We do remote inspection and handling work in laboratories and test halls, and we build our own equipment for it.
We need a robot that an operator drives from a distance: a torso with two arms, hands and a camera head, on a lifting column and a wheeled base.

1. We need 30 a year.
2. Each hand carries 3 kg, both at once, even at full stretch. Shoulder to tool face is at least 900 mm, and the tool face reaches 1.5 m/s at full stretch.
3. The operator can swing an elbow round an obstacle while that hand stays still. The arm senses contact along its length, not only at the hand.
4. The tool face is ISO 9409-1-50-4-M6. It must also take our bought five-finger hand: 1.7 kg, 24 V, 60 W, with a 36 mm spigot 11.5 mm long and two radial M4 threads.
5. The loaded arms rise and fall by at least 450 mm, within 4 s.
6. The operator sees in depth. The view turns 80 degrees each way and tilts 35 degrees up and down.
7. Folded, it passes an opening 950 mm wide and 2,000 mm high. The base is at most 1,150 mm long, and the whole weighs at most 200 kg.
8. It drives on level indoor floors with 5 mm ridges and 7 mm hollows, at 0.9 m/s between jobs and 0.25 m/s with its arms out.
9. It stays upright when tilted 5 degrees in any working pose. The base bears 900 N from one foot.
10. It runs 4 hours on its own 48 V battery at an average of 350 W.
11. People work nearby. The lift keeps the ISO 13854 gap for an arm, and a person lying on the floor is detected as in ISO 3691-4. After an emergency stop the arms hold, the hands keep their grip, and a trapped person can be freed.
12. An arm joint can be exchanged on site with hand tools.

We have general machining, sheet metal, welding, printing, finishing and electronics shops, and suppliers for castings, mouldings, forgings, extrusions, gears and drives.

# The design

**What 3 kg in the hand costs**

1. *Load cases.* I space shoulder, elbow and wrist 420 and 430 mm apart. The tool face lies 202 mm past the wrist bend, so the reach is 1,052 mm. The load sits at the roots of the fingers, 123 mm further out: 3 × 9.81 × 1.175 = 35 N m at the shoulder. With the arm's own weight I estimate 134 N m there, 62.5 at the elbow and 17 at the wrist. The lift carries about 74 kg, or 730 N.

2. *Seven axes an arm.* With six, the hand's pose fixes the elbow, which need 3 forbids. Roll and bend axes alternate, and each shoulder, elbow and wrist bend axis meets a roll axis.

**Fourteen joints from three sizes**

3. *Sizes.* Two joints at the shoulder are rated 135 N m, the next two 64 and the last three 31. One size throughout would mean fewer part numbers. But gear, motor, brake and main bearing of the largest joint weigh 1.47 kg against 0.58 kg for the smallest. Three large wrist joints would add 2.7 kg far out, or about 20 N m on a shoulder that has none to spare.

4. *Drive.* Each joint has a frameless motor, a strain-wave gear, a crossed roller bearing and a spring-applied brake round a 12 mm cable bore. The circular spline is the output, so a 160:1 gear turns 161:1.
   - At 70% efficiency the motors give 1.43 × 161 × 0.7 = 161 N m, 0.74 × 161 × 0.7 = 83 and 0.45 × 101 × 0.7 = 32. The first two exceed their ratings by 19% and 30%. The third's 3% hangs on that efficiency, but the wrist asks only 17 N m.
   - The shoulder turns at 98 deg/s, with its motor at 2,630 rpm. That moves the tool face at 1.8 m/s.
   - The shoulder brake holds 2.5 × 161 = 402 N m before friction.
   - The first bearing sees about 165 N m, because it sits 134 mm inboard of the shoulder bend. On its 85 mm pitch circle that is an equivalent load of about 4.1 kN, against a dynamic rating of about 19 kN for a 70 × 100 × 13 bearing.

5. *Sensing contact.* Motor current is hidden by gear friction, and a sensor at the wrist misses a bumped elbow. So each flexspline is held by a 7075 disc with eight spokes, four of which carry strain gauges. In the large joint, rated torque puts 5.7 N m on a spoke's root. Over 6 × 7²/6 = 49 mm³ that is 117 MPa, or 0.16% strain: readable, and far below yield. But the 225 N m peak gives 195 MPa before any notch, and 7075 bears only about 160 over 5 × 10⁸ reversals. The spokes' life must be worked out, and their roots thickened if it is short.

6. *Holding the flexspline.* At the 225 N m peak, six M5 screws on a 30 mm circle must hold 15 kN by friction. At a coefficient of 0.15 each would need 17 kN of preload, more than an M5 gives. A diamond-coated shim, at about 0.5, brings that to 5 kN.

**Frames carry, covers only cover**

7. Load-bearing nylon shells would save parts, but nylon is about forty times softer than aluminium. Each of links 1 to 6 therefore has a milled 6061 frame under PA12 half shells of nominally 2.5 mm. The shells have no vents, so heat limits the duty. Each joint's board lowers its current from 70 °C at the gear and stops at 80 °C.

**A lift that holds its load**

8. *Screw or belt.* A belt on a 40 mm pulley needs 730 × 0.02 = 14.6 N m, so the 1.27 N m motor would need a reducer, and a broken belt drops the torso. A 20 × 5 ball screw needs 730 × 0.005 / (2π × 0.9) = 0.65 N m. It runs at 2,400 rpm for 200 mm/s. It can back-drive, so the motor has a brake.

9. *Guiding.* A fixed mast stands inside the moving column and carries two size 15 rails. The stretched arms' 268 N m, over blocks 176 mm apart on two rails, puts about 0.8 kN on each block. The stroke is 500 mm. At the bottom, 123 mm remains between torso and sleeve.

**Staying upright**

10. *A heavy floor plate.* With the lift up and both loaded arms forward, the centre of mass moves 2 × 134 / 9.81 / 177 = 0.154 m ahead. The castors touch at 0.353 m, so 0.199 m remains at a height of about 0.81 m. That means 14 degrees, and 42 J to tip. The 10 mm steel chassis weighs about 39 kg. In aluminium it would be 25 kg lighter, and the 42 J would fall to about 24.

11. *Speed by pose.* At 1.04 m/s the robot carries 96 J, which could tip it over a blocked castor with the arms out. At 0.3 m/s it carries 8 J. The safety controller allows full speed only with the arms drawn in and the lift in its lowest 85 mm, where a switch sees the column.

12. *Sprung drive wheels.* Fixed wheels between four castors would hang free over a hollow. Each hub motor therefore sits on a swing arm that rises 6 mm and drops 8. Its spring puts about 308 N on the wheel, and 240 N at full drop. With 230 N, and 40 N of its own weight, each wheel would press with 270 N. Both would grip with about 2 × 270 × 0.6 = 320 N, where two castors at a 5 mm ridge ask 2 × 300 × 0.58 = 350 N. The stronger springs cost some stability: they push a tipping robot for 8 mm, which takes 2 × 275 × 0.008 = 4 J off the 42, and let it lean up to 1.3 degrees further ahead. With both loaded arms ahead the far castors go light at (1,736 × 0.199 - 2 × 348 × 0.353) / (1,736 × 0.81) = 0.07 g. The drive therefore slows at 0.05 g there, and stops from 0.3 m/s within 0.09 m. Even a hard stop has only 8 J against the 38 that remain.

13. *Deck.* It is 4 mm sheet on twelve edge posts and six inner ones, four of them round the column.

**Power, cables and stopping**

14. *Through the joints.* Power and signals run through the hollow shafts from board to board. The plugs bear 15 A, so each arm has two fused branches. The hand's plug doesn't pass a 12 mm bore, so its cable hangs outside the arm, in a clip on the forearm. Two network lines also hang outside, from the torso's back to the deck. Their end plugs don't let go when a line snags, so each line has a coupling 150 mm from either end that pulls apart along the cable at about 50 N. The line is drawn as one run.

15. *Up the column.* Three 8 mm trunk cables roll in a loop of 60 mm radius inside the column.

16. *Stopping.* Stop buttons, a radio stop and two corner scanners end in one safety controller. It opens two contactors and lets the brakes of arms, lift and wheels fall in. The hands have their own 24 V feed and keep their grip. A guarded button then lifts the arm brakes without drive power. With the main battery flat it would free nobody, so the safety controller has a small 24 V battery beside it. Controller, scanners and lifted brakes take 8 + 8 + 42 = 58 W, or 29 of its 36 Wh in half an hour.

17. *Head.* A stereo camera with a 120 mm base rides on two servos. Even a 1 kg head centred 40 mm over the tilt axis asks less than 0.4 N m of the rated 1. A second camera looks ahead and slightly down from the belly.

**Making, at 30 robots and 420 joints a year**

- Joint housings (6061), flanges, rings and springs (7075), and shafts (42CrMo4) are turned. Seats that must agree are cut in one chucking.
- Link frames are milled from block in three set-ups.
- Covers are sintered PA12. Most arm shapes are needed 60 times a year, too few for moulds.
- Mast and column are sawn from 6063 extrusions. The mast's rail seats and ends are milled in one set-up, so that it stands square.
- Chassis, deck, skirts and sleeve are cut by laser; skirts and sleeve are then bent.
- Gears, motors, bearings, brakes, rails, screw, hands, lift and wheel drives and safety units are bought.

**Assembly and service**

1. Build each joint, and tighten its long screws while the rotor turns, so that the gear centres itself.
2. Fit wheels and castors to the chassis, then the finished lift. One round and one diamond pin locate the mast; six M8 screws carry the load.
3. Lower the column over the carriage. Fit boxes, posts, deck, skirts and sleeve.
4. Set the torso frame, with both first joints, on the column, and close the torso's covers before the arms go on.
5. Bolt each frame to its roll joint while a straight driver still reaches, then add the bend joint. Join upper arm, forearm and wrist at the bends.
6. Close each link's covers once its joints are in; fit hands, head and outer cables.

For service, the bus is to part at a plug pair in each link, still to be drawn.

**Check against the brief**

- Volume: the processes suit 30 a year.
- 3 kg at full stretch: to be tested. The estimates, 134 of 135 N m and 62.5 of 64, leave no real margin, and moving there uses peak torque, so heat limits the time. The arm must be weighed, and lightened or given larger joints if it exceeds the ratings.
- Reach: met, 1,052 mm against 900. Speed: 1.8 m/s; to be tested with load.
- Free elbow: met by the seventh axis. Contact sensing: to be tested; it is weakest close to the shoulder, where levers are short.
- Tool face and hand: met, the hand through an 18 mm adapter.
- Lift: met, 476 mm in 2.4 s plus ramps. The last 12 mm at each end of the 500 are only crept.
- View: met, 90 degrees each way and 40 up and down.
- Opening and length: met by base and head, 825 mm wide and 1,005 long over the scanner ears, 1,487 high when lowered. The folded arms with their outer cables are to be tested in the opening.
- Mass: met, by an estimate of 171 kg. That is over the 150 kg I planned with.
- Floor: missed from a standstill with the arms out ahead, else to be tested. The drive wheels follow 6 mm ridges and 8 mm hollows. With the arms drawn in, two castors that meet a 5 mm ridge together ask 2 × 262 × 0.58 = 304 N, and the tyres, pressed down by springs and wheel weight, grip with about 2 × 348 × 0.6 = 418 N. With both loaded arms ahead, about 450 N rest on each front castor, and they ask 2 × 450 × 0.58 = 522 N. The robot then needs a run-up, or the operator draws the arms in before it starts at the ridge. That is no cure: the castors must grow, and the chassis rise to clear them, while the scan plane stays under 200 mm. A sharp-edged 7 mm hollow, where they now ask 2 × 450 × 0.72 = 648 N, sets their size.
- Speeds: met, 1.04 and 0.3 m/s.
- Tilt: estimated at 12 degrees ahead and 9 sideways, with the wheel springs fully out; to be tested.
- Foot load: estimated at 140 MPa under 1,000 N, where 5052-H32 yields at about 190; to be tested, also on the vents.
- Running time: 48 × 30 / 350 = 4.1 h, with no reserve for ageing or cold; to be tested. Aged to 80%, the battery lasts 3.3 h, so it must grow to at least 4 × 350 / (48 × 0.8) = 36.5 Ah.
- Lift gap: met, 123 mm against 120. Lying person: the scan plane is at 178 mm, under the 200 mm body; detection is to be tested.
- Stop, grip and release: provided, to be tested. Release frees the arms, for half an hour even after the main battery fails, but not the lift, so need 11 is missed there. The lift needs a hand crank that also lifts its brake, led out under the lowered column, where the room beside the motor is still to be shown.
- Joint exchange: hand tools do it once the bus's plug pairs have found room, but a roll joint comes out only after the bend joint beside it, and the first one also needs the torso's covers off.
- The outer cables can snag. The lines then part at their couplings, but the hands' plugs are screwed on. A torn cable cuts a hand's 24 V, as does a flat main battery, and 3 kg could fall on someone. The small battery must grow to feed the hands too. The hands' feed and signals must run through the joints beside the bus, in thin cores with smaller plugs; how these bear the twisting is to be tested.

The lift's hand crank, the hands' cables through the joints, the plug pairs and the larger castors and batteries are not in the model that follows. They must be drawn, and tried, before it is released.

design.py (build123d, millimetres) builds the pieces and their assembly, and ends with product, the parts list, where each made piece names the folder of its shop programs. Part 1 of 5:

FILE: design.py
"""Dual-arm teleoperated torso on a lifting column: two seven-axis arms with five-finger hands, a stereo head and a wheeled base. It faces -x."""
import functools
import math
from bisect import bisect
from collections import defaultdict
from contextlib import contextmanager
from itertools import accumulate
from types import SimpleNamespace as Sizes

from build123d import *


# ---------------------------------------------------------------- Skeleton and pose
TORSO_Z = 1316  # underside of the torso
SHOULDER_X, SHOULDER_Y, SHOULDER_Z = -12, 270, 191  # where A1, A2 and A3 meet; z from the torso's underside
UPPER_ARM, FOREARM = 420, 430
ARM_POSE = {"left": (19, -66, 74, 133, -27, -72, 0), "right": (37, 65, -100, -64, 63, 73, -6)}  # from the arm stretched out sideways
ARM_RANGE = (170, 120, 170, 138, 170, 120, 175)
ARM_SPEED = (98, 98, 100, 130, 140, 180, 180)
AXIS_SIZE = (25, 25, 20, 20, 17, 17, 17)  # strain-wave gear of each axis
LIFT_DOWN, LIFT_UP, LIFT_LEAD = 340, 160, 5  # at its lowest the torso stays 123 over the sleeve (ISO 13854: 120 for an arm)
PAYLOAD = 3

# ---------------------------------------------------------------- Screws and holes
PITCH = {2: 0.4, 2.5: 0.45, 3: 0.5, 4: 0.7, 5: 0.8, 6: 1, 8: 1.25, 12: 1.75}
CLEAR = {2: 2.4, 2.5: 2.9, 3: 3.4, 4: 4.5, 5: 5.5, 6: 6.6, 8: 9}
SCREW_HEAD = {2: 3.8, 2.5: 4.5, 3: 5.5, 4: 7, 5: 8.5, 6: 10, 8: 13}
COUNTERBORE = {2: 4.3, 2.5: 4.8, 3: 6, 4: 8, 5: 9.5, 6: 11, 8: 14.5}
TAPPING_D, TAPPING_PILOT = 2.9, 2.3
DRILL_POINT = 140
LEAD_IN = 0.5
DOWEL, DOWEL_SLIP = 4, 4.03  # and the reamed hole of a ring, shelf or cap that slips on it
SIX, SIX_BETWEEN, TWELVE = range(0, 360, 60), range(30, 360, 60), range(0, 360, 30)
GROMMET_WALL = 1.5

# ---------------------------------------------------------------- Joint units
# z runs from the output face to the rear.
PILOT_D, PILOT_H = 24, 2.5  # spigot of every output and rear cap
TUBE_D, CABLE_BORE, SHAFT_BORE = 13, 12, 13.5
TUBE_BUSH_D, TUBE_BUSH_L = 15, 10  # it steadies the tube's end in the shaft
JOURNAL_D, NOSE_D, NOSE_FLAT, BRAKE_SEAT_D, BRAKE_FLAT = 20, 17, 7.9, 23, 10.5
TIP_D, TIP_SEAL_OD, TIP_SEAL_W = 15, 21, 3  # the shaft's tip runs in a lip seal in the output flange, which keeps the grease out of its bore
GROOVE_D, GROOVE_W, CIRCLIP_T, CIRCLIP_D = 16.2, 1.1, 1, 20.6  # DIN 471 17 x 1
BALL_OD, BALL_W, SEAL_OD, SEAL_W = 32, 7, 28, 4  # 6804, the fixed bearing; 20 x 28 x 4 lip seal
REAR_OD, REAR_W, REAR_SPRING_H, REAR_WALL = 27, 4, 1, 6  # 6704, which slides in its seat against a wave spring
BALL_JOURNAL_D, SEAL_PRESS = JOURNAL_D + 0.01, 0.15  # m5
RACE_NIP = 0.2  # the hub ring stands off the flange by more than the race's width tolerance of 0.12, so the screws always clamp the inner race
RING_FRONT, RING_SPIGOT = 1, 1  # the retaining ring lands on the housing; its spigot is finished to the measured bearing, and nips the outer race by 0.02
STACK_COUNT, STACK_START = 8, 22.5  # the screws through ring, output housing and torque spring
STACK_SCREWS = [STACK_START + 360 * k / STACK_COUNT for k in range(STACK_COUNT)]
HOUSING_LAND, HOUSING_RECESS = 4, 3  # between the race's shoulder and the spring's seat, the output housing is bored out
SEAT_PLAY = 0.02  # of each seat and spigot that centres the gear; each spigot is finished on the lathe to its measured seat
BRAKE_RELIEF = 0.2  # the brake housing passes freely through the bore that locates the motor housing
FLEX_BORE, FLEX_BOSS_T, FLEX_SEAT, SHIM_T, FLEX_HOLE_PLAY = 17.6, 3, 1.2, 0.2, 0.2
SPOKES, SPOKE_FILLET, GAUGE_T = 8, 2.2, 0.2
GAUGE_WAY_D, GAUGE_LEAD = 3, (0.4, 2)  # the hole for the gauges' flat lead, and the lead's room in the potting that shuts it
BOARD_D, BOARD_BORE, BOARD_T, BOARD_LIFT = 58, 16, 1.6, 10
BOARD_CIRCLE, BOARD_SCREWS = 51, (60, 180, 300)
# The bus comes in on one side of the board's bore and goes on from the other. All four sockets lie on top and face +x, with their plugs' room clear.
POWER_SOCKET, POWER_PITCH, SIGNAL_SOCKET = (-4, 16), 5, (-14, 4.4)  # the mouths of an XT30 and of a JST SH 5
CORE_D, SIGNAL_D, CORE_SPREAD = 2.4, 2, 1.4  # 2.5 mm2 PTFE cores and the signal lead; each core lies so far off a joint's axis
BUS_H, BUS_LOOP_X = 4, 14.5  # their height over the board, and how far the cores loop out
JOINT_PLUG, JOINT_PLUG_R, JOINT_SOCKET_H, JOINT_PLUG_GAP = (4.6, 18.6), 24.2, 5.6, 0.2  # phases, brake, thermistor and strain gauges; on +x, under the board, which rests on its spacers alone
MOTOR_TRACK_D, OUTPUT_TRACK_D, READ_GAP = 34, 22, 0.4  # nonius tracks of 1.28 pole pitch, whose field dies out within 2 mm
HEAD_H, HEAD_BOARD, HEAD_BOARD_OFFSET, STACKER = 1, (7, 12), 1.5, (3.8, 3.4, 2.5)  # the motor's read head hangs on a small board, under a 2 x 3 stacker of 1.27 pitch
OUTPUT_TRACK_H = BOARD_LIFT - HEAD_H - READ_GAP  # this and the next are heights above the brake housing
MOTOR_TRACK_H, SHAFT_END, TUBE_END = OUTPUT_TRACK_H - STACKER[2] - BOARD_T, 4, 9
BRAKE_CIRCLE, BRAKE_SCREWS, BRAKE_DISC_D = 43, (80, 200, 320), 37
BOARD_ROOM_D, BOARD_ROOM_H, CAP_FLOOR = 61, 20.5, 9
COVER_SCREWS = (30, 150, 210, 330)
DOWEL_ANGLE, HUB_SCREWS = 180, (60, 240)


def joint_sizes(**given):
    s = Sizes(**given)
    s.race_bore, s.race_od, s.race_w = s.race
    s.room_d = s.race_od - 7
    s.z_race = s.hub_h
    s.z_disc = s.z_race + s.race_w
    s.z_spline = s.z_disc + s.disc_t
    s.z_wave = s.z_spline + 2.2
    s.z_nose = s.z_wave - GROOVE_W - 1.2
    s.z_tip_seal = s.z_spline - 1.5 - TIP_SEAL_W
    s.z_tip = s.z_tip_seal + 0.5
    s.z_flex = s.z_spline + s.cup_l
    s.z_web = s.z_flex + SHIM_T
    s.z_spring = s.z_web + 2
    s.z_motor = s.z_spring + s.spring_t
    s.z_wall = s.z_motor + 10
    s.z_stator = s.z_wall + 1
    s.z_brake = s.z_stator + s.stator_l + 1
    s.z_split = s.z_brake + 2
    s.z_back = s.z_brake + s.brake_l
    s.z_boss = s.z_back + REAR_WALL
    s.z_rear = s.z_boss - 1.5
    s.z_board = s.z_boss + BOARD_LIFT
    s.z_cap = s.z_rear + BOARD_ROOM_H + CAP_FLOOR
    s.z_land = s.z_race - RING_SPIGOT
    s.rear_circle = (s.stator_d + s.motor_od) / 2
    s.rear_screws = range(s.rear_start, 360, 120)
    s.flex_screws = range(0, 360, 360 // s.flex_count)
    s.gauge_r = s.stator_d / 2 - 3.7
    return s


# Cups (spline face to boss face), splines, bosses and ratings are those of high-torque component sets with a one-piece wave generator, ordered with the bores for a hollow shaft.
# Rated is within the gear's average torque, peak within its repeated peak.
JOINT = {
    25: joint_sizes(od=120, circle=110, stack_m=5, stack_l=75, race=(70, 100, 13), hub_h=10, link_circle=56, link_m=6, link_grip=13, disc_t=7, spline_d=85, spline_w=10, spline_circle=75, spline_m=4, spline_l=16,
                    cup_d=64, cup_l=34, wave_w=11.3, boss_d=40, flex_circle=30, flex_count=6, flex_m=5, flex_l=16, clamp_t=7, spring_t=6, spoke_w=7, z_cover=53, z_step=84, motor_od=99, stator_d=85, stator_l=25, rotor_d=52, rotor_seat=30, brake_l=14, lead_r=29.5,
                    rear_start=30, cap_screws=(), ratio=160, rated=135, peak=225, watts=430, motor_nm=1.43, brake_nm=2.5, grams=dict(race=350, gear=420, motor=400, brake=300, shim=1.3)),
    20: joint_sizes(od=100, circle=91, stack_m=4, stack_l=70, race=(50, 80, 13), hub_h=9, link_circle=39, link_m=5, link_grip=11, disc_t=6, spline_d=70, spline_w=7.5, spline_circle=62, spline_m=3, spline_l=12,
                    cup_d=52, cup_l=29, wave_w=11.3, boss_d=32, flex_circle=25, flex_count=6, flex_m=4, flex_l=12, clamp_t=3, spring_t=6, spoke_w=5, z_cover=38, z_step=75.5, motor_od=82, stator_d=70, stator_l=20, rotor_d=42, rotor_seat=28, brake_l=12, lead_r=25,
                    rear_start=15, cap_screws=[a + 15 for a in TWELVE if a % 120], ratio=160, rated=64, peak=120, watts=270, motor_nm=0.74, brake_nm=1, grams=dict(race=270, gear=250, motor=230, brake=180, shim=0.7)),
    17: joint_sizes(od=88, circle=80, stack_m=3, stack_l=60, race=(45, 70, 10), hub_h=7, link_circle=35, link_m=4, link_grip=11, disc_t=6, spline_d=60, spline_w=6.5, spline_circle=54, spline_m=3, spline_l=12,
                    cup_d=44, cup_l=26.5, wave_w=7.6, boss_d=27.2, flex_circle=22.4, flex_count=8, flex_m=2.5, flex_l=12, clamp_t=4, spring_t=5, spoke_w=4.5, z_cover=42, z_step=65.5, motor_od=72, stator_d=60, stator_l=17, rotor_d=36, rotor_seat=26, brake_l=11, lead_r=23.5,
                    rear_start=60, cap_screws=SIX_BETWEEN, ratio=100, rated=31, peak=70, watts=150, motor_nm=0.45, brake_nm=0.6, grams=dict(race=150, gear=150, motor=160, brake=120, shim=0.4)),
}

# ---------------------------------------------------------------- Links
# Each link has its origin on its bend axis, which is y; x points to its roll joint; the shells part at z = 0.
SHELL_WALL, SEAM_GAP, PARTING_GAP = 2.5, 1.5, 0.2
SHELL_BOSS_D, SHELL_SEAT = 10, 2.5
ROOM_PAST = {1: 1, 2: 12, 3: 1, 4: 1, 5: 1, 6: 1}  # how far the room in a shell runs past its open end, so that the wall is whole up to the rim
# Rows of the skin: x, y0, y1, half height, y of the crest, fullness on the -y side and on the +y side.
SKIN = {
    1: [(0, -102, 85, 73, -20, 3, 2.3), (25, -101, 82, 72, -20, 3, 2.3), (50, -93, 62, 66, -20, 2.7, 2.2), (68, -79, 36, 59, -20, 2.4, 2.1), (82, -69, 26, 55, -18, 2.2, 2.1), (100, -66, 45, 58, -10, 2.1, 2.1), (116, -65, 63, 64, -1, 2, 2), (137, -65, 65, 65, 0, 2, 2)],
    2: [(0, -25, 105, 65, 31, 2.4, 2.5), (30, -15, 104, 62, 34, 2.4, 2.6), (55, 12, 103, 55, 46, 2.4, 2.6), (74, 34, 102, 49, 58, 2.5, 2.6), (92, 22, 101, 48, 54, 2.3, 2.5), (106, -14, 95, 50, 40, 2.1, 2.2), (122, -43, 79, 54, 20, 2, 2), (144, -57, 65, 59, 4, 2, 2), (172, -60, 60, 60, 0, 2, 2)],
    3: [(0, -110, 70, 60, -8, 3.2, 3), (22, -107, 66, 59, -10, 3, 2.8), (42, -96, 50, 57, -14, 2.7, 2.5), (58, -75, 28, 54, -18, 2.3, 2.3), (76, -63, 17, 52, -20, 2.2, 2.4), (100, -60, 29, 53, -14, 2.1, 2.2), (124, -60, 49, 56, -5, 2, 2), (180, -60, 58, 59, 0, 2, 2), (UPPER_ARM - 172 - SEAM_GAP, -60, 60, 60, 0, 2, 2)],
    4: [(0, -28, 92, 58, 21, 2.4, 2.6), (28, -18, 91, 55, 25, 2.4, 2.6), (50, 6, 89, 51, 38, 2.5, 2.6), (70, 24, 87, 48, 48, 2.8, 2.6), (100, 22, 82, 46, 48, 2.7, 2.5), (124, 7, 74, 46, 38, 2.3, 2.3), (144, -29, 65, 50, 19, 2, 2.1), (168, -50, 59, 54, 5, 2, 2), (198, -56, 56, 56, 0, 2, 2)],
    5: [(0, -25, 80, 49, 16, 2.4, 2.6), (24, -15, 81, 46, 20, 2.4, 2.6), (44, 6, 82, 41, 33, 2.5, 2.6), (60, 19, 81, 40, 44, 2.7, 2.6), (78, 17, 77, 42, 43, 2.6, 2.5), (92, -4, 71, 46, 31, 2.2, 2.3), (104, -37, 65, 51, 13, 2.1, 2.1), (122, -52, 59, 55, 3, 2, 2), (160, -57, 57, 57, 0, 2, 2), (FOREARM - 198 - SEAM_GAP, -56, 56, 56, 0, 2, 2)],
    6: [(0, -90, 60, 50, -5, 3.6, 3), (18, -90, 57, 50, -6, 3.5, 2.8), (34, -86, 42, 50, -10, 3.1, 2.5), (45, -75, 22, 49, -14, 2.5, 2.3), (53, -62, 13, 49, -16, 2.1, 2.3), (63, -55, 41, 51, -6, 2, 2), (78, -52, 52, 52, 0, 2, 2)],
}
A3_CAP, A5_CAP, A7_FACE = 119, 115, 71  # where the roll joints meet links 3, 5 and 6
A3_FACE, A5_FACE = UPPER_ARM - A3_CAP - JOINT[20].z_cap, FOREARM - A5_CAP - JOINT[17].z_cap  # and where links 2 and 4
CUFF = [(SKIN[6][-1][0] + SEAM_GAP, 52), (115, 52), (153, 50), (177, 47), (A7_FACE + JOINT[17].z_cap - 13, 44)]  # link 7: x, radius
CUFF_TURN = 90  # its halves part square to those of link 6
# A barrel holds the bend joint's housing, a side arm its output. seam: the joint plane, flat as far as x = flat; output: y of the output face.
# The frames of links 1 to 4 are as deep as their shells allow: about 95, 65, 50 and 38 kN m/rad the weak way, so 3 kg lower the stretched arm by under 2 mm.
# Their web runs on as a heel (from x, as far as y) against the foot, and two long screws pass through it. window: a slot for the bus; bore: a hole for it (x, diameter).
# eye, width, side, window, bore, heel and foot belong to the frame inside
LINK = {
    1: Sizes(barrel=True, bend=25, roll=25, seam=30, flat=82, output=52, eye=64, width=68, foot=(104, 118), heel=(69, -6), window=None, bore=(92, 14), eye_y=(-56, -32), eye_l=35, foot_l=35,
             side=[(-64, -56), (80, -56), (80, -49), (118, -49), (118, 34), (104, 34), (104, -6), (69, -6), (69, -32), (-64, -32)]),
    2: Sizes(barrel=False, bend=25, roll=20, seam=30, flat=75, output=52, eye=36, width=56, foot=(A3_FACE - 14, A3_FACE), heel=(A3_FACE - 39, 6), window=(60, 104, 21), bore=None, eye_y=(52, 76), eye_l=45, foot_l=30,
             side=[(-36, 52), (64, 52), (104, 26), (A3_FACE - 39, 26), (A3_FACE - 39, 6), (A3_FACE - 14, 6), (A3_FACE - 14, -28), (A3_FACE, -28), (A3_FACE, 42), (89, 86), (38, 86), (38, 76), (-36, 76)]),
    3: Sizes(barrel=True, bend=20, roll=20, seam=20, flat=78, output=48, eye=52, width=52, foot=(107, A3_CAP), heel=(72, -6), window=None, bore=(88, 12), eye_y=(-53.5, -27.5), eye_l=35, foot_l=20,
             side=[(-52, -53.5), (78, -53.5), (78, -45), (A3_CAP, -45), (A3_CAP, 26), (107, 26), (107, -6), (72, -6), (72, -27.5), (-52, -27.5)]),
    4: Sizes(barrel=False, bend=20, roll=17, seam=20, flat=73, output=48, eye=30, width=50, foot=(A5_FACE - 12, A5_FACE), heel=(A5_FACE - 37, 6), window=(84, 130, 17), bore=None, eye_y=(48, 72), eye_l=40, foot_l=25,
             side=[(-30, 48), (54, 48), (70, 33), (104, 33), (126, 21), (A5_FACE - 37, 21), (A5_FACE - 37, 6), (A5_FACE - 12, 6), (A5_FACE - 12, -25), (A5_FACE, -25), (A5_FACE, 35), (92, 75), (32, 75), (32, 72), (-30, 72)]),
    5: Sizes(barrel=False, bend=17, roll=17, seam=15, flat=63, output=39, eye=26, width=46, foot=(105, A5_CAP), heel=None, window=(30, 96, 18), bore=None, eye_y=(39, 49), eye_l=25, foot_l=18,
             side=[(-26, 39), (62, 39), (92, 21), (105, 21), (105, -23), (A5_CAP, -23), (A5_CAP, 48), (92, 59), (42, 59), (27, 49), (-26, 49)]),
    6: Sizes(barrel=True, bend=17, roll=17, seam=15, flat=53, output=39, eye=45, width=46, foot=(62, A7_FACE), heel=None, window=(45, 59, 13), bore=None, eye_y=(-38.5, -26.5), eye_l=20, foot_l=25,
             side=[(-45, -38.5), (A7_FACE, -38.5), (A7_FACE, 23), (62, 23), (62, -26.5), (-45, -26.5)]),
}
FRAME_FILLET, EYE_FILLET = 9, 20
# Shell screws that go into a frame: where each meets it, and the way out. The other half is their mirror image.
SPLAY = Vector(-1, 0, 0).rotate(Axis.Y, 60)
FRAME_SCREWS = {
    1: [((111, -12, 34), (0, 0, 1))],
    2: [((122, 44, 28), (0, 0, 1)), ((62, 86, 20), (0, 1, 0))],
    3: [((63, -53.5, 17.5), (0, -1, 0))],
    4: [((78, 33, 15), (0, -1, 0)), (Vector(0, 53, 0) + SPLAY * 30, SPLAY), ((150, 36, 25), (0, 0, 1))],
    5: [((53, 39, 16), (0, -1, 0)), ((84, 59, 16), (0, 1, 0)), (Vector(0, 44, 0) + SPLAY * 26, SPLAY)],
    6: [((48, -38.5, 18), (0, -1, 0))],
}
SHELL_PATH = {2: [(-3, 7, 28), (-1, 6, 4), (0, 34, 34)], 4: [(0, 0, 15), (5, 5, 9), (10, 10, 12), (30, 90, 60)], 6: [(0, 0, 28), (4, -20, 14), (44, -22, 30)]}  # how a half comes off the inside of a bent joint
ELBOW_SCREW_PATH = [(16, (90, -30, -90)), (55, (120, 0, 0))]  # two screws inside the folded elbow: out so far, then aside
CLIP_AT = {3: (236, -96, 60), 5: (162, 28, 57)}  # the left arm's cable clips: x, degrees from -y toward +z, and the shell's radius
CLIP_RISE, CLIP_MOUTH, OUTER_CABLE_D = 4, 12, 15
LINE_PLUG, LINE_PLUG_REACH, LINE_CABLE_D = (36, 24, 44), 30, 11

# ---------------------------------------------------------------- Tool flange and hands
TOOL_CIRCLE, TOOL_RECESS, TOOL_PIN = 50, 31.5, 6  # ISO 9409-1-50-4-M6
TOOL_SCREWS, TOOL_FLANGE_D, TOOL_SKIRT_D, TOOL_RIM = range(45, 360, 90), 88, 80, 12
TOOL_NOTCHES, TOOL_NOTCH = 9, (5, 14, 7)  # deep, wide, high
CUFF_SCREWS, CUFF_SCREW_Z = range(45, 360, 90), 7.5
ADAPTER_D, ADAPTER_H, PALM_SPIGOT_D, PALM_SPIGOT_H, PALM_SCREWS = 84, 18, 36, 12, (90, 270)
HAND_LEAD_D, LEAD_CHANNEL, PALM_SOCKET = 2.5, (30, 8, 1.5), (18, 8)  # channel: reach, width and floor; socket: diameter and depth
PLUG_M, PLUG_PITCH, PLUG_THREAD, PLUG_REACH, PLUG_OUTLET_D = 12, 1, 9, 14, 18.6
TIE, TIE_LOCK, TIE_TAIL, TIES = (3.6, 1.2), (5, 4), 9, [(12.5, 105), (17.7, 45)]  # two ties hold the cable's sleeve on each of the torso's plugs: how far along the outlet, and the way the tail points
PLUG_TURN, OUTLET_TURN, PLUG_SEAT = {"left": -80, "right": 80}, 80, 6
# Points of each hand's cable as it hangs, before and after the forearm's clip, with the link that each goes with.
HAND_CABLE = {"left": ([(1, (170, -135, 1545)), (2, (210, -150, 1420)), (3, (235, -200, 1275)), (3, (195, -300, 1140)), (4, (85, -370, 1062)), (4, (15, -490, 1072)), (4, (-20, -528, 1140)), (4, (-60, -503, 1235))],
                       [(5, (-170, -475, 1287)), (5, (-225, -475, 1226)), (6, (-275, -475, 1180)), (6, (-340, -465, 1162))]),
              "right": ([(1, (180, 215, 1530)), (3, (100, 450, 1335)), (3, (-100, 535, 1175)), (4, (-255, 530, 1100)), (4, (-375, 535, 1145))],
                        [(5, (-590, 535, 1225)), (6, (-635, 490, 1135)), (6, (-680, 425, 1082))])}
# Each line cable hangs on to a loose turn on the deck; it is 1700 long or more, and its ends are 1350 apart at most.
# It has a coupling 150 from either end that pulls apart along the cable at 50 N; drawn as one run
LINE_CABLE = {"left": [(185, -80, 1330), (220, -115, 995), (265, -140, 860), (320, -165, 680), (370, -130, 470), (385, -20, 330), (320, 90, 300), (235, 40, 320), (235, -70, 420), (262, -160, 420)],
              "right": [(195, 20, 1280), (245, -50, 950), (270, -90, 800), (320, -130, 680), (345, -60, 480), (320, 20, 335), (240, 0, 302), (170, -80, 310), (165, -170, 400), (215, -208, 425)]}
PALM = [(0, 34, -20, 36), (6, 41, -22, 42), (38, 44, -20, 47), (80, 44, -12, 35)]  # x, half width, palm side, back
HEEL = [(3, -42, -14), (10, -46, -10), (46, -48, -8), (64, -22, -10)]  # the block under the little finger: x, palm side, back
HEEL_Y, HEEL_W, HEEL_BEVEL, HEEL_VENT, HEEL_VENT_X = 33, 30, 14, (10, 2, 6), 24  # two vents in the bevel: length, width and pitch
WRIST_D, WRIST_L = 56, 10  # the neck between adapter and palm
HAND_SEAM, COVER_Z, COVER_SCREW, COVER_NOTCH, ROOF_SLIT = 1, 2, (16, 24), 7, (12, 2)  # the back cover: its lower edge, its screw (x, z), and its gaps behind and between the knuckles
KNUCKLE, KNUCKLE_X, KNUCKLE_Z, KNUCKLE_REACH, FINGER_PITCH = (24, 20, 26), 95, 8, 27, 22
FINGER_W, FINGER_R, PHALANX, FINGERTIP = 19, 10, 37, 36
THUMB_AT, THUMB_TURN = (19, 20, -38), 45
FINGERS = ("index", "middle", "ring", "little", "thumb")
FINGER_POSE = {"left": ((0, 30, 35, 50), (0, 65, 70, 45), (0, 72, 68, 35), (0, 72, 60, 35), (40, 35, 30, 20)),
               "right": ((0, 5, 5, 75), (0, 30, 45, 55), (0, 40, 45, 45), (0, 50, 45, 30), (20, 0, 0, 0))}
FINGER_RANGE, THUMB_RANGE = ((-15, 15), (0, 110), (0, 90), (0, 90)), ((-45, 45), (0, 90), (0, 90), (0, 90))

# ---------------------------------------------------------------- Torso, z from its underside
TORSO_SIDE = [(-166, 197), (-126, 0), (112, 0), (135, 124), (135, 274), (80, 356), (-78, 336)]
# Facets: at each y, how far the belly, bottom, lower back, back, nape, top and chest lie inside that profile.
TORSO_FACETS = [(45, (0, 0, 0, 0, 0, 0, 0)), (100, (5, 0.5, 4, 4, 5, 2, 3)), (128, (13, 4, 12, 12, 24, 42, 25)), (135, (20, 10, 20, 22, 34, 52, 34))]
TORSO_WALL, TORSO_ROUND = 3, 5
INSET = [(-136, 167), (-131, 128), (-79, 91), (45, 91), (104, 146), (104, 240), (60, 292), (-66, 276), (-80, 262)]
INSET_FACE, INSET_T, INSET_BEVEL, INSET_SCREWS = 131.5, 2, 4, [(-72, 128), (52, 132), (44, 262)]
FLOOR_T, PLATE_T, BACK_T, TOP_T, TOP_Z = 12, 14, 6, 10, 304  # frame
PLATE_Y = SHOULDER_Y - LINK[1].foot[1] - JOINT[25].z_step
PLATE_SIDE = [(-86, FLOOR_T), (68, FLOOR_T), (68, TOP_Z), (-50, TOP_Z), (-86, 240)]
PLATE_FOOT_X, PLATE_TOP_X, PLATE_BACK_Z = (-55, -10, 45), (-35, 10, 55), (50, 165, 280)
GLAND_AT, SOCKET_AT, AERIAL_AT = (62, 262), (62, 180), (116, 60, 312)  # on the back: y and z; x, y and z
COLLAR = [(326, -91, 66, 58), (399, -32, 27, 27)]  # z, front, back, half width
COLLAR_POSTS, CHEST_W, CHEST_T = [(x, y) for x in (-40, 46) for y in (-27, 27)], 80, 3
HATCH_Z, HATCH, HATCH_LEDGE, HATCH_SCREWS = 70, (98, 124, 4), (9, 8), (89, 80)  # in the lower back; ledge: width, thickness
HATCH_FITTINGS = {"Stop button": (10, -17), "Release button": (10, 26)}  # 1050 to 1550 over the floor, behind the arms
BELLY_Z, BEZEL, BEZEL_SCREWS = 88, (104, 70, 5), (80, 54)
PAN_X, TILT_X, TILT_Z = -4, -10, 442
NECK_CABLE_HOLE, HORN_SEAT = (21.5, 24), 2.2  # x and diameter
NECK = [(400, -32, 27, 26), (453, -28, 22, 25)]
NECK_HUB_D, NECK_CABLE_R, NECK_SLOT = 26, 18.5, (18, 8.5)  # the slots in neck and collar pass a USB-C plug of 12.3 x 6.5, and the servo's plug beside its cable
USB_SOCKET, BEZEL_WINDOW = (8.4, 2.6, 6.2), (24, 12)  # USB-C, in each camera's back; and the way for the belly camera's plug
SERVO, SERVO_NOSE, SERVO_HOLES, HORN_D, HORN_T, HORN_CIRCLE = (46.5, 28.5, 34), 11.25, (40, 22), 20.5, 2, 16  # XM430 case
HEAD_FRONT, HEAD_SPLIT, HEAD_BACK, HEAD_LOW, HEAD_HIGH, HEAD_W, HEAD_BACK_W = -58, 17, 57, 11, 69, 184, 84  # from the tilt axis
HEAD_WALL, EAR_R, TILT_RANGE, PAN_RANGE = 2, 13, 40, 90
STEREO, STEREO_BASE, STEREO_SCREW_Y = (43, 175, 30), 120, 45

# ---------------------------------------------------------------- Column and lift
COLUMN_FOOT = 505
COLUMN_PLAN = [(-88, 50), (-62, 80), (84, 80), (90, 74)]  # the +y half
COLUMN_WALL, COLUMN_BACK, COLUMN_GROOVES = 3.5, 84, (-54, 70)
COLUMN_PORTS = [(x, way * y) for x, y in ((-79, 40), (78, 71)) for way in (-1, 1)]
SLEEVE_PLAN, SLEEVE_TOP, SLEEVE_RIM, SLEEVE_APRON = [(-99, 55), (-67, 92), (92, 92), (104, 80)], 853, 6, 55
SHEET_T, BEND_R = 2, 3
MAST_FRONT, MAST_TIP, MAST_W, MAST_WEB, MAST_FLANGE, MAST_TOP = -38, 44, 110, 12, 20.5, 916
DATUM_H, SHELF_PLAY, SHELF_SEAT_Z = 2, 0.1, (100, 332)  # the milled shoulders that the right rail and its blocks are pushed against, and the shelves' milled seat
RAIL_Y, RAIL, RAIL_FOOT, RAIL_PITCH, RAIL_HOLES = 45, 15, 156, 60, 13  # size 15 profile rail
BLOCK, BLOCK_HOLES, BLOCK_Z = (28, 34, 61), 26, (32, 208)
CARRIAGE_Z, CARRIAGE, CARRIAGE_SCREWS = 512, (12, 128, 240), [(y, z) for y in (-18, 18) for z in (20, 100, 180)]
SCREW_X, NUT_BRACKET, NUT_CIRCLE = 9, (-22, 54, 20), 47  # front, width, height
SHELF, MOTOR_SHELF_Z, BEARING_SHELF_Z, SHELF_SCREWS_X, SHELF_DOWELS_X = (68, 70, 14), 244, 308, (-18.5, 18.5), (-30, 30)
LOCK_NUT, LOCK_THREAD = (22, 8), 13  # M15 x 1, under the FK15
# A 6902 in the mast's cap holds the screw's top: it whirls at 9000 rpm at the least, and runs at 2400.
CAP_T, TOP_BEARING, TOP_BEARING_Z = 14, (15, 28, 7, 19.2), MAST_TOP + 2
SWITCH_X, SWITCH_Z, SWITCH_GAP, SWITCH_NUT = 26, (404, 900), 1, 4  # they sense the nut bracket 12 before each stop
# The trunks roll in a loop of 7.5 diameters' radius, which stays between the mast's web and the column's front over the whole stroke.
TRUNK_X, TRUNK_Y, TRUNK_D, TRUNK_GRIP, TRUNK_LOOP_Z = (-44, -54, -64), 60, 8, 0.2, 600
RISER_X, RISER_Y, TRUNK_TOP_Y = (6, 16, 26), -65, 20  # where they climb the mast's side, and where they enter the torso
TRUNK_CLAMP_Z, TRUNK_CLAMP_SCREWS, TRUNK_GRIP_SCREWS = (380, 848), (-28, -8), [(-61, -2), (-47, -2)]
MOTOR_SCREWS, SUPPORT_SCREWS, NUT_BRACKET_SCREWS = 70, 50, (-18, 0, 18)
MAST_FEET, MAST_CAP_X = [(x, y) for x in (-26, 3, 32) for y in (-RAIL_Y, RAIL_Y)], (-26, 8)
MAST_DOWEL, MAST_DOWELS, CAP_DOWELS = 6, [(17.5, -RAIL_Y), (-11.5, RAIL_Y)], [(-9, -RAIL_Y), (-9, RAIL_Y)]
# A round dowel locates the mast on the chassis, and a diamond pin clocks it. Each is pressed half its length into the mast's foot.
MAST_DOWEL_L, DIAMOND_SHANK, DIAMOND_D, DIAMOND_LAND, DIAMOND_ANGLE = 16, MAST_DOWEL + 0.02, 5.94, 1.5, 60  # the diamond's p6 shank, its head, its two lands, and the angle between its flats
# The mast's foot is milled square to its rail seats within 0.03, which is 0.3 at the sleeve's rim; a step of 1000 N on the deck moves the rim by 1.5.
COLUMN_GAP = 2.5  # round the column, in the sleeve's rim and foot and in the deck

# ---------------------------------------------------------------- Base
# It is for indoor floors. With the lift up and both loaded arms out it goes over at 12 degrees ahead or back, which takes 38 J, and at 9 sideways; the far castors go light at 0.07 g.
# So the safety controller holds the base to 0.3 m/s, where a blocked castor puts 4 J into tipping, and the drive slows it at 0.05 g.
# It allows the full 1.04 m/s only with the lift down and the arms drawn in: then it is 43 J against 121, and the castors stay down to 0.27 g, which is more than the tyres' grip can give.
BASE_PLAN, SKIRT_FOOT = [(-450, 315), (-405, 360), (405, 360), (450, 315)], 20
CHASSIS_Z, CHASSIS_T, DECK_Z, DECK_T = 100, 10, 286, 4
FLOOR_Z = CHASSIS_Z + CHASSIS_T
CHASSIS_WINDOWS = [(372, 135, 116, 190), (-402, 135, 60, 190), (225, 305, 190, 56), (-255, 305, 130, 56), (215, 75, 100, 110)]  # they let the air in: x, y, length and width; the same at -y
WHEEL_D, WHEEL_W, WHEEL_Y, AXLE_D = 170, 50, 310, 16
# Each drive wheel is on a swing arm. Its spring presses it on the floor with 308 N, and with 240 N still in a hollow 8 deep; it rises 6 over a ridge.
ARM_W, ARM_Y, ARM_H, ARM_TAIL, PIVOT, PIVOT_D = 32, WHEEL_Y - 47, 24, 28, (-150, 45), 12
BUMP, DROOP, BUMP_X, AXLE_BOSS_R = 6, 8, (-42, -26), 17
SPRING_X, SPRING_OD, SPRING_WIRE, SPRING_COILS, SPRING_FREE = -60, 20.4, 3.2, 9, 65
SPRING_Z = PIVOT[1] + ARM_H / 2
PIVOT_BLOCK, PIVOT_SCREWS, PIVOT_BUSH = (44, 55), (28, 38), (14, 20, 12)  # the bush: outside, flange, length
BUMP_TURN, DROOP_TURN = (math.degrees(travel / -PIVOT[0]) for travel in (BUMP, DROOP))
CASTORS, CASTOR_D, CASTOR_TRAIL = [(x, y) for x in (-378, 378) for y in (-288, 288)], 75, 25
POST, POST_SCREWS_Z = 20, (25, 150)
POST_X, POST_Y = BASE_PLAN[-1][0] - SHEET_T - POST / 2, BASE_PLAN[1][1] - SHEET_T - POST / 2
POSTS = [*((x, way * POST_Y, way * 90) for x in (-345, -110, 110, 345) for way in (-1, 1)), *((way * POST_X, y, 90 - way * 90) for y in (-265, 265) for way in (-1, 1))]  # x, y, the way it faces
# Four inner posts stand round the column, under the sleeve, and one in each field. With them the deck bears 1000 N on one foot with 140 MPa, and sags 2.3.
INNER_POSTS = [*((x, y) for x in (-100, 76) for y in (-98, 98)), (-355, 0), (318, 0)]
TRAVEL_SWITCH_POST, TRAVEL_SWITCH_Z, TRAVEL_SWITCH_M, TRAVEL_SWITCH_L, TRAVEL_SWITCH_GAP = INNER_POSTS[2], 250, 12, 45, 2  # it sees the column's side only in the lowest 85 of the lift
# Bought boxes on feet: size, pattern of the screws, their thread, and where each stands. With the right skirt off, the battery slides out between two posts.
BASE_BOXES = {"Battery": ((160, 300, 165), (110, 320), 6, [(215, 0)]), "Computer": ((130, 200, 66), (90, 216), 4, [(-275, 0)]), "Contactor": ((44, 44, 58), (0, 60), 4, [(85, 160), (15, 160)]),
              "Release battery": ((80, 60, 80), (60, 74), 4, [(-380, 285)]),
              "Safety controller": ((100, 76, 46), (70, 90), 4, [(-320, 172)]), "Brake chopper": ((100, 60, 40), (70, 74), 4, [(215, -225)]),
              "Converter 24 V": ((90, 58, 32), (60, 72), 4, [(-50, -150)]), "Converter 12 V": ((90, 58, 32), (60, 72), 4, [(55, -150)]),
              "Lift drive": ((100, 64, 32), (70, 78), 4, [(-175, -160)]), "Wheel drive": ((100, 64, 32), (70, 78), 4, [(-320, -170)])}
BOXES = {**BASE_BOXES, "Junction box": ((60, 86, 44), (40, 94), 4, [(8, 0)]), "Radio": ((70, 80, 24), (50, 96), 4, [(0, 0)])}
RADIO_Z = 225
POWER_BOARD, POWER_BOARD_AT = (200, 110), (-122, 165)
POWER_BOARD_SCREWS = [(i * x, j * y) for x, y in ((95, 50), (29, 35)) for i in (-1, 1) for j in (-1, 1)]  # the inner four take the push on fuses and plugs
POWER_PLUGS = {"drives": (58, 0), "ground": (86, 0), "left arm": (44, -45), "right arm": (68, -45), "lift": (44, 45), "wheels": (68, 45), "chopper": (89, 42), "precharge": (89, -34),
               "battery": (16, 44), "charger": (-3, 46), "converter 12": (-20, 16), "converter 24": (-20, -16), "safety": (-91, 0), "computer": (-76, 46), "switch": (-48, 48), "stop": (-27, 48),
               "left signals": (6, -46), "right signals": (20, -46), "torso": (-18, -46), "lift signals": (-44, -46), "wheel signals": (-62, -46), "end switches": (-81, -47)}  # all face up
DECK_FITTINGS, FITTING_DEPTH, FITTING_HOLE = {"Stop button": [(90, 290)], "Main switch": [(30, 290)], "Charging socket": [(-30, 290)], "Line socket": [(275, -185), (240, -215)], "Stop aerial": [(-290, 290)]}, 36, 22.4
# A scanner stands on an ear of the chassis outside two opposite corners, and sees along two sides. Its plane, 178 over the floor, meets the lying body of ISO 3691-4 (200 across).
SCANNERS, SCANNER, SCANNER_SCREWS = [(-455, -365, 225), (455, 365, 45)], (60, 50, 86), (44, 44)  # x, y and the way it faces; its width, and the heights of case and window
EAR_W, EAR_NECK, SKIRT_NOTCH = 72, 40, (CHASSIS_Z - 1, FLOOR_Z + 14)  # the ear's rim guards the scanner; its neck and the cable pass through the skirts' seam
SLEEVE_FOOT_SCREWS, WHEEL_CABLE_HOLE = [(x, y) for x in (-40, 60) for y in (-86.5, 86.5)], (-245, 218, 24)  # x, y, diameter


# ================================================================ Features
NOTED = []
BASE_UP, BASE_DOWN = (Align.CENTER, Align.CENTER, Align.MIN), (Align.CENTER, Align.CENTER, Align.MAX)


def piece(make):
    """Builds a piece once, and keeps its holes and turned profile with it for the screws and the shop."""
    @functools.cache
    @functools.wraps(make)
    def made(*sizes):
        NOTED.append([])
        part = make(*sizes)
        part.features = NOTED.pop()
        return part
    return made


def spot(point, out):
    """A place on a face, with z pointing out of it."""
    return Plane(Vector(point), z_dir=Vector(out)).location


def polar(radius, angle, z=0):
    return Vector(radius, 0, z).rotate(Axis.Z, angle)


def bolt_circle(d, angles, z, way=1):
    return Locations(*(spot(polar(d / 2, a, z), (0, 0, way)) for a in angles))


def round_rim(d, angles, z):
    return Locations(*(spot(polar(d / 2, a, z), polar(1, a)) for a in angles))


def on_face(points, out):
    return Locations(*(spot(p, out) for p in points))


def grid(size, z=0, at=(0, 0)):
    return sorted({(at[0] + i * size[0] / 2, at[1] + j * size[1] / 2, z) for i in (-1, 1) for j in (-1, 1)})


def half_section(points):
    return Face(Wire.make_polygon([(r, 0, z) for k, (r, z) in enumerate(points) if math.dist((r, z), points[k - 1]) > 1e-6]))


class Drilled(BasePartObject):
    """A hole of stacked diameters (d, depth) at each of the current locations."""

    def __init__(self, steps, point=False, **feature):
        wall, top = [], 0
        for d, depth in steps:
            wall += [(d / 2, -top), (d / 2, -depth)]
            top = depth
        if mouth := feature.get("mouth"):
            wall[:1] = [(mouth / 2, 0), (wall[0][0], wall[0][0] - mouth / 2)]
        tip = top + point * steps[-1][0] / 2 / math.tan(math.radians(DRILL_POINT / 2))
        super().__init__(Solid.revolve(half_section([(0, 0), *wall, (0, -tip)]), 360, Axis.Z), mode=Mode.SUBTRACT)
        NOTED[-1] += [Sizes(**{"use": None, "sink": 0, "mouth": 0, **feature}, at=s.location, d=steps[-1][0], depth=top, blind=point) for s in self.solids()]


def Tapped(m, grip=None, through=None, pitch=None):
    """A thread for a screw that enters by grip, or through a wall."""
    pitch = pitch or PITCH[m]
    full = through or grip + 2 * pitch
    core = round(m - pitch, 1) if pitch == 1.25 or pitch == 1.75 else m - pitch
    Drilled([(m, full)] if through else [(m, full), (core, full + 2 * pitch)], not through, kind="tapped", m=m, pitch=pitch, core=core, full=full)


def Clearance(m, depth, use, sink=0):
    """A hole for a screw to pass, counterbored by sink."""
    Drilled([(COUNTERBORE[m], sink)] * bool(sink) + [(CLEAR[m], depth)], kind="plain", m=m, use=use, sink=sink)


def Countersunk(m, depth, use):
    Drilled([(CLEAR[m], depth)], kind="plain", m=m, use=use, mouth=2.24 * m)


def Plain(d, depth, blind=False):
    Drilled([(d, depth)], blind, kind="plain")


def Reamed(d, depth, blind=False, deeper=1):
    """In a blind hole the drill goes so much deeper than the reamer."""
    Drilled([(d, depth), (d - 0.2, depth + deeper)] if blind and deeper else [(d, depth)], blind, kind="reamed", size=d, full=depth)


def Bored(d, depth):
    """A seat right through, with a lead-in."""
    Drilled([(d, depth)], kind="bored", mouth=d + 2 * LEAD_IN)


def Pilot(depth):
    """A hole for a thread-forming screw in nylon."""
    Drilled([(TAPPING_PILOT, depth)], kind="pilot")


def turned(start, outside, inside=(), edge=LEAD_IN):
    """The half section of a round piece from z = start: steps of (diameter, z where it ends), with every outer edge chamfered."""
    def run(steps):
        return [p for (d, end), z in zip(steps, [start, *(z for _, z in steps)]) for p in ((d / 2, z), (d / 2, end))]
    corners, points = [Vector(p) for p in run(outside) + run(inside or [(0, outside[-1][1])])[::-1]], []
    for k, p in enumerate(corners):
        a, b = corners[k - 1] - p, corners[(k + 1) % len(corners)] - p
        if p.X and b.cross(a).Z > 0 and round(min(a.length, b.length) / edge, 3) >= 2.5:
            points += [p + a.normalized() * edge, p + b.normalized() * edge]
        else:
            points.append(p)
    profile = [(round(p.X, 4), round(p.Y, 4)) for p in points]
    NOTED[-1].append(Sizes(kind="turned", use=None, profile=profile))
    return half_section(profile)


def shrunk(points, by):
    """A counter-clockwise outline with each side moved in, all alike or each by its own amount."""
    points, lines = [Vector(p) for p in points], []
    for k, (a, b) in enumerate(zip(points, points[1:] + points[:1])):
        inward = (b - a).normalized().rotate(Axis.Z, 90)
        lines.append((inward, inward.dot(a) + (by[k] if isinstance(by, (tuple, list)) else by)))
    return [((c * v.Y - d * u.Y) / u.cross(v).Z, (d * u.X - c * v.X) / u.cross(v).Z) for (u, c), (v, d) in zip(lines[-1:] + lines, lines)]


def both_halves(plan):
    """The whole outline, counter-clockwise, from its +y half."""
    return [(x, -y) for x, y in plan] + plan[::-1]


def rod(point, way, d, length):
    return Solid.make_cylinder(d / 2, length, Plane(Vector(point), z_dir=Vector(way)))


def block(low, high):
    return Solid.make_box(*(b - a for a, b in zip(low, high)), Plane(low))


# ================================================================ Joint unit: made pieces
def link_pattern(s, z, way):
    return bolt_circle(s.link_circle, SIX_BETWEEN, z, way)


def dowel_place(s, z, way):
    return bolt_circle(s.link_circle, [DOWEL_ANGLE], z, way)


@piece
def make_hub_ring(size):
    """The output face: it centres the link, and clamps the inner race."""
    s = JOINT[size]
    with BuildPart() as ring:
        revolve(turned(-PILOT_H, [(PILOT_D - 0.03, 0), (s.race_bore + 8, s.z_race)], [(CABLE_BORE, s.z_race - 2 - RACE_NIP), (s.race_bore + 0.03, s.z_race)]), Axis.Z)
        with link_pattern(s, 0, -1):
            Clearance(s.link_m, s.z_race - 2, "link")
        with bolt_circle(s.link_circle, HUB_SCREWS, 0, -1):
            Clearance(3, s.z_race - 2, "keep", sink=3.2)
        with dowel_place(s, 0, -1):
            Reamed(DOWEL_SLIP, s.z_race - 2)
    return ring.part


@piece
def make_output_flange(size):
    s = JOINT[size]
    front = s.z_race - 2
    with BuildPart() as flange:
        revolve(turned(front, [(s.race_bore - SEAT_PLAY, s.z_disc), (s.race_bore + 5, s.z_disc + 0.5), (s.spline_d, s.z_spline), (s.cup_d + 4, s.z_spline + 1.5)],
                       [(CABLE_BORE, s.z_race), (TUBE_D + 0.04, s.z_tip_seal), (TIP_SEAL_OD, s.z_spline - 1), (CIRCLIP_D + 7, s.z_spline + 1.5)]), Axis.Z)
        with link_pattern(s, front, -1):
            Tapped(s.link_m, s.link_grip)
        with bolt_circle(s.link_circle, HUB_SCREWS, front, -1):
            Tapped(3, 8.5)
        with dowel_place(s, front, -1):
            Reamed(DOWEL, 14 - front, blind=True)
        with bolt_circle(s.spline_circle, TWELVE, s.z_spline):
            Tapped(s.spline_m, through=s.disc_t)
    return flange.part


def head_notch(size):
    """In the retaining ring's face, for the head of its first screw."""
    s = JOINT[size]
    width = COUNTERBORE[s.stack_m]
    with BuildSketch() as notch:
        with PolarLocations((s.circle - width) / 2, 1, STACK_START):
            SlotOverall(3 * width, width, align=(Align.MIN, Align.CENTER))
    return notch.face()


@piece
def make_retaining_ring(size):
    """It is over half as thick as the race is wide, so it presses evenly between its screws."""
    s = JOINT[size]
    seat = RING_FRONT + s.stack_m
    with BuildPart() as ring:
        revolve(turned(RING_FRONT, [(s.od, s.z_land), (s.race_od - 0.05, s.z_race)], [(s.room_d, s.z_race)]), Axis.Z)
        with BuildSketch(Plane.XY.offset(RING_FRONT)):
            with PolarLocations(0, STACK_COUNT):
                add(head_notch(size))
        extrude(amount=s.stack_m, mode=Mode.SUBTRACT)
        with bolt_circle(s.circle, STACK_SCREWS, seat, -1):
            Clearance(s.stack_m, s.z_land - seat, "stack")
    return ring.part


def housing_recess(size):
    """Diameter, start and end."""
    s = JOINT[size]
    return s.room_d + 2 * HOUSING_RECESS, s.z_disc + HOUSING_LAND, s.z_spring - HOUSING_LAND


@piece
def make_output_housing(size):
    s = JOINT[size]
    wide, start, end = housing_recess(size)
    with BuildPart() as housing:
        revolve(turned(s.z_land, [(s.od, s.z_spring)], [(s.race_od + SEAT_PLAY, s.z_disc), (s.room_d, s.z_spring)]), Axis.Z)
        add(rod((0, 0, start), (0, 0, 1), wide, end - start), mode=Mode.SUBTRACT)
        with bolt_circle(s.circle, STACK_SCREWS, s.z_spring):
            Plain(CLEAR[s.stack_m], s.z_spring - s.z_land)
        with round_rim(s.od, COVER_SCREWS, s.z_cover):
            Tapped(3, 5.5)
    return housing.part


@functools.cache
def spring_window(size):
    """One of the openings between the spokes."""
    s = JOINT[size]
    with BuildSketch() as window:
        Circle(s.room_d / 2 - 3)
        Circle(s.boss_d / 2 + 2.5, mode=Mode.SUBTRACT)
        with Locations((s.spoke_w / 2 / math.sin(math.pi / SPOKES), 0)):
            Polygon((0, 0), polar(s.od, -180 / SPOKES), polar(s.od, 180 / SPOKES), align=None, mode=Mode.INTERSECT)
        fillet(window.vertices(), SPOKE_FILLET)
    return window.face()

@piece
def make_torque_spring(size):
    """A spoked disc between the flexspline and the housings. Rated torque strains its spokes by 0.1 to 0.16 %, which the gauge ring reads."""
    s = JOINT[size]
    with BuildPart() as spring:
        revolve(turned(s.z_web - FLEX_SEAT, [(s.boss_d + 4, s.z_web), (s.room_d - SEAT_PLAY, s.z_spring), (s.od, s.z_motor)], [(s.boss_d + SEAT_PLAY, s.z_web), (FLEX_BORE, s.z_motor - 2), (s.room_d - 4, s.z_motor)], edge=0.3), Axis.Z)
        with BuildSketch(Plane.XY.offset(s.z_web)):
            with PolarLocations(0, SPOKES):
                add(spring_window(size))
        extrude(amount=s.spring_t, mode=Mode.SUBTRACT)
        with bolt_circle(s.circle, STACK_SCREWS, s.z_motor):
            Plain(CLEAR[s.stack_m], s.spring_t)
        with bolt_circle(s.flex_circle, s.flex_screws, s.z_motor - 2):
            Tapped(s.flex_m, through=s.spring_t)
    return spring.part


@piece
def make_flexspline_clamp(size):
    s = JOINT[size]
    seat = s.z_flex - FLEX_BOSS_T
    with BuildPart() as clamp:
        revolve(turned(seat - s.clamp_t, [(s.boss_d, seat)], [(FLEX_BORE, seat)], edge=0.3), Axis.Z)
        with bolt_circle(s.flex_circle, s.flex_screws, seat - s.clamp_t, -1):
            Clearance(s.flex_m, s.clamp_t, "flex")
    return clamp.part


@piece
def make_motor_housing(size):
    s = JOINT[size]
    with BuildPart() as housing:
        revolve(turned(s.z_motor - 1.5, [(s.room_d - 4 - SEAT_PLAY, s.z_motor), (s.od, s.z_step), (s.motor_od, s.z_split)],
                       [(SEAL_OD, s.z_wall - BALL_W), (BALL_OD + SEAT_PLAY, s.z_wall), (s.stator_d - 4, s.z_stator), (s.stator_d + 0.04, s.z_split)], edge=0.4), Axis.Z)
        with bolt_circle(s.circle, [*STACK_SCREWS, *SIX_BETWEEN], s.z_motor, -1):
            Tapped(s.stack_m, through=s.z_step - s.z_motor)
        with on_face([(s.gauge_r, 0, s.z_motor - 1.5)], (0, 0, -1)):
            Plain(GAUGE_WAY_D, s.z_wall - s.z_motor + 1.5)
        with bolt_circle(s.rear_circle, s.rear_screws, s.z_split):
            Tapped(2.5, 7)
        if s.cap_screws:
            with bolt_circle(s.rear_circle, s.cap_screws, s.z_split):
                Tapped(3, 10.5)
    return housing.part


def plug_outline(play=0):
    """The joint plug or, with play, the slot that it floats in."""
    with BuildSketch() as outline:
        with Locations((JOINT_PLUG_R, 0)):
            SlotOverall(JOINT_PLUG[1] + play, JOINT_PLUG[0] + play, rotation=90)
    return outline.face()


@piece
def make_brake_housing(size):
    """It holds the brake, the rear bearing and the drive board."""
    s = JOINT[size]
    with BuildPart() as housing:
        revolve(turned(s.z_brake, [(s.stator_d - 0.03, s.z_split), (s.motor_od - BRAKE_RELIEF, s.z_rear), (BOARD_ROOM_D - 0.03, s.z_boss)],
                       [(s.stator_d - 3, s.z_back), (REAR_OD + SEAT_PLAY, s.z_back + REAR_W + REAR_SPRING_H), (REAR_OD - 4, s.z_boss)], edge=0.3), Axis.Z)
        with bolt_circle(s.rear_circle, s.rear_screws, s.z_rear):
            Clearance(2.5, s.z_rear - s.z_split, "rear", sink=s.z_rear - s.z_split - 10)
        if s.cap_screws:
            with bolt_circle(s.rear_circle, s.cap_screws, s.z_rear):
                Plain(CLEAR[3], s.z_rear - s.z_split)
        with bolt_circle(BRAKE_CIRCLE, BRAKE_SCREWS, s.z_boss):
            Clearance(3, REAR_WALL, "brake", sink=3.2)
        with bolt_circle(BOARD_CIRCLE, BOARD_SCREWS, s.z_boss):
            Tapped(2.5, through=REAR_WALL)
        extrude(Plane.XY.offset(s.z_back) * plug_outline(0.4), REAR_WALL, dir=(0, 0, 1), mode=Mode.SUBTRACT)
    return housing.part


def shaft_flats(size):
    """Height over the axis, start and end of the flats for the wave generator and the brake."""
    s = JOINT[size]
    return [(NOSE_FLAT, s.z_nose, s.z_wave + s.wave_w), (BRAKE_FLAT, s.z_brake, s.z_back)]


def shaft_grooves(size):
    """Where the grooves for the wave generator's two circlips begin."""
    s = JOINT[size]
    return [s.z_wave - GROOVE_W, s.z_wave + s.wave_w]


@piece
def make_motor_shaft(size):
    s = JOINT[size]
    end = s.z_boss + SHAFT_END
    with BuildPart() as shaft:
        revolve(turned(s.z_tip, [(TIP_D, s.z_nose), (NOSE_D, s.z_motor - 1.5), (BALL_JOURNAL_D, s.z_wall), (BRAKE_SEAT_D, s.z_stator), (s.rotor_seat + 3, s.z_stator + 3), (s.rotor_seat, s.z_brake - 4), (BRAKE_SEAT_D, s.z_back), (BALL_JOURNAL_D, end)],
                       [(SHAFT_BORE, end - TUBE_BUSH_L), (TUBE_BUSH_D, end)], edge=0.3), Axis.Z)
        for z in shaft_grooves(size):
            with BuildSketch(Plane.XY.offset(z)):
                Circle(NOSE_D)
                Circle(GROOVE_D / 2, mode=Mode.SUBTRACT)
            extrude(amount=GROOVE_W, mode=Mode.SUBTRACT)
        for height, start, stop in shaft_flats(size):
            with Locations((height, 0, start)):
                Box(5, 20, stop - start, align=(Align.MIN, Align.CENTER, Align.MIN), mode=Mode.SUBTRACT)
    return shaft.part


@piece
def make_cable_tube(size):
    """It guards the cable, and brings the output's angle back to the board. Its outside is ground to h6 for flange, bush and encoder ring; its length sets nothing."""
    s = JOINT[size]
    with BuildPart() as tube:
        with BuildSketch(Plane.XY.offset(s.z_race)):
            Circle(TUBE_D / 2)
            Circle(CABLE_BORE / 2, mode=Mode.SUBTRACT)
        extrude(amount=s.z_boss + TUBE_END - s.z_race)
    return tube.part


@piece
def make_rear_cap(size):
    """It bridges the board of a roll joint, and offers the link the same face as an output."""
    s = JOINT[size]
    with BuildPart() as cap:
        revolve(turned(s.z_rear, [(s.rear_circle + 8, s.z_cap), (PILOT_D - 0.03, s.z_cap + PILOT_H)], [(BOARD_ROOM_D, s.z_cap - CAP_FLOOR), (BOARD_BORE + 2, s.z_cap + PILOT_H)]), Axis.Z)
        with bolt_circle(s.rear_circle, s.cap_screws, s.z_cap):
            Clearance(3, s.z_cap - s.z_rear, "cap", sink=3.2)
        with link_pattern(s, s.z_cap, 1):
            Tapped(s.link_m, through=CAP_FLOOR)
        with dowel_place(s, s.z_cap, 1):
            Reamed(DOWEL, CAP_FLOOR)
    return cap.part


@piece
def make_drive_board():
    with BuildPart() as board:
        with BuildSketch():
            Circle(BOARD_D / 2)
            Circle(BOARD_BORE / 2, mode=Mode.SUBTRACT)
        extrude(amount=BOARD_T)
        with bolt_circle(BOARD_CIRCLE, BOARD_SCREWS, BOARD_T):
            Drilled([(2.7, BOARD_T)], kind="plain", m=2.5, use="board")
    return board.part


@piece
def make_head_board():
    """It carries the motor's read head under it; the origin is over the head."""
    with BuildPart() as board:
        with BuildSketch(), Locations((0, -HEAD_BOARD_OFFSET)):
            RectangleRounded(*HEAD_BOARD, 1)
        extrude(amount=BOARD_T)
    return board.part


# ================================================================ Joint unit: bought pieces
@piece
def make_race(size, outer):
    s = JOINT[size]
    way = 1 if outer else -1
    track, seat, middle = (s.race_bore + s.race_od) / 4 + way * 0.1, (s.race_od if outer else s.race_bore) / 2, s.z_race + s.race_w / 2
    with BuildPart() as race:
        revolve(half_section([(track, s.z_race), (track, middle - 2), (track + 2, middle), (track, middle + 2), (track, s.z_disc), (seat - way * 0.6, s.z_disc), (seat, s.z_disc - 0.6), (seat, s.z_race + 0.6), (seat - way * 0.6, s.z_race)]), Axis.Z)
    return race.part


@piece
def make_ball_ring(outer, bore, od, width, parting, track=0):
    with BuildPart() as ring:
        revolve(turned(0, [(od if outer else parting, width)], [(parting + 0.5 if outer else bore, width)], edge=0.3), Axis.Z)
        if track:
            r = parting / 2 + (0.05 if outer else 0)
            revolve(half_section([(r, width / 2 - track), (r + track, width / 2), (r, width / 2 + track)]), Axis.Z, mode=Mode.SUBTRACT if outer else Mode.ADD)
    return ring.part


@piece
def make_wave_spring():
    """The room that it fills between the rear bearing's outer ring and the housing; its waves are left out"""
    with BuildPart() as spring:
        revolve(turned(0, [(REAR_OD - 0.2, REAR_SPRING_H)], [(REAR_OD - 3, REAR_SPRING_H)], edge=0.1), Axis.Z)
    return spring.part


@piece
def make_circlip():
    """DIN 471; its lugs are left out"""
    with BuildPart() as clip:
        with BuildSketch():
            Circle(CIRCLIP_D / 2)
            Circle(GROOVE_D / 2, mode=Mode.SUBTRACT)
            Rectangle(CIRCLIP_D, 2.5, align=(Align.MIN, Align.CENTER), mode=Mode.SUBTRACT)
        extrude(amount=CIRCLIP_T)
    return clip.part


@piece
def make_gauge_ring(size):
    """A foil on the back of the torque spring: a full bridge of gauges on four spokes, whose converter hangs in a window."""
    s = JOINT[size]
    with BuildPart() as foil:
        with BuildSketch(Plane.XY.offset(s.z_motor - 2)):
            Circle(s.room_d / 2 - 2.2)
            Circle(s.boss_d / 2 + 1, mode=Mode.SUBTRACT)
        extrude(amount=GAUGE_T)
    return foil.part


@piece
def make_joint_plug():
    """Its tab lies between the brake and the housing's wall, at z = 0; the board's socket comes down on it. Its nose in the socket is left out"""
    with BuildPart() as plug:
        extrude(Plane.XY.offset(-1) * plug_outline(), 1 + REAR_WALL + BOARD_LIFT - JOINT_SOCKET_H - JOINT_PLUG_GAP, dir=(0, 0, 1))
        chamfer(plug.edges().group_by(Axis.Z)[-1], LEAD_IN)
        add(block((JOINT_PLUG_R - 3.8, -8, -1), (JOINT_PLUG_R, 8, 0)))
    return plug.part
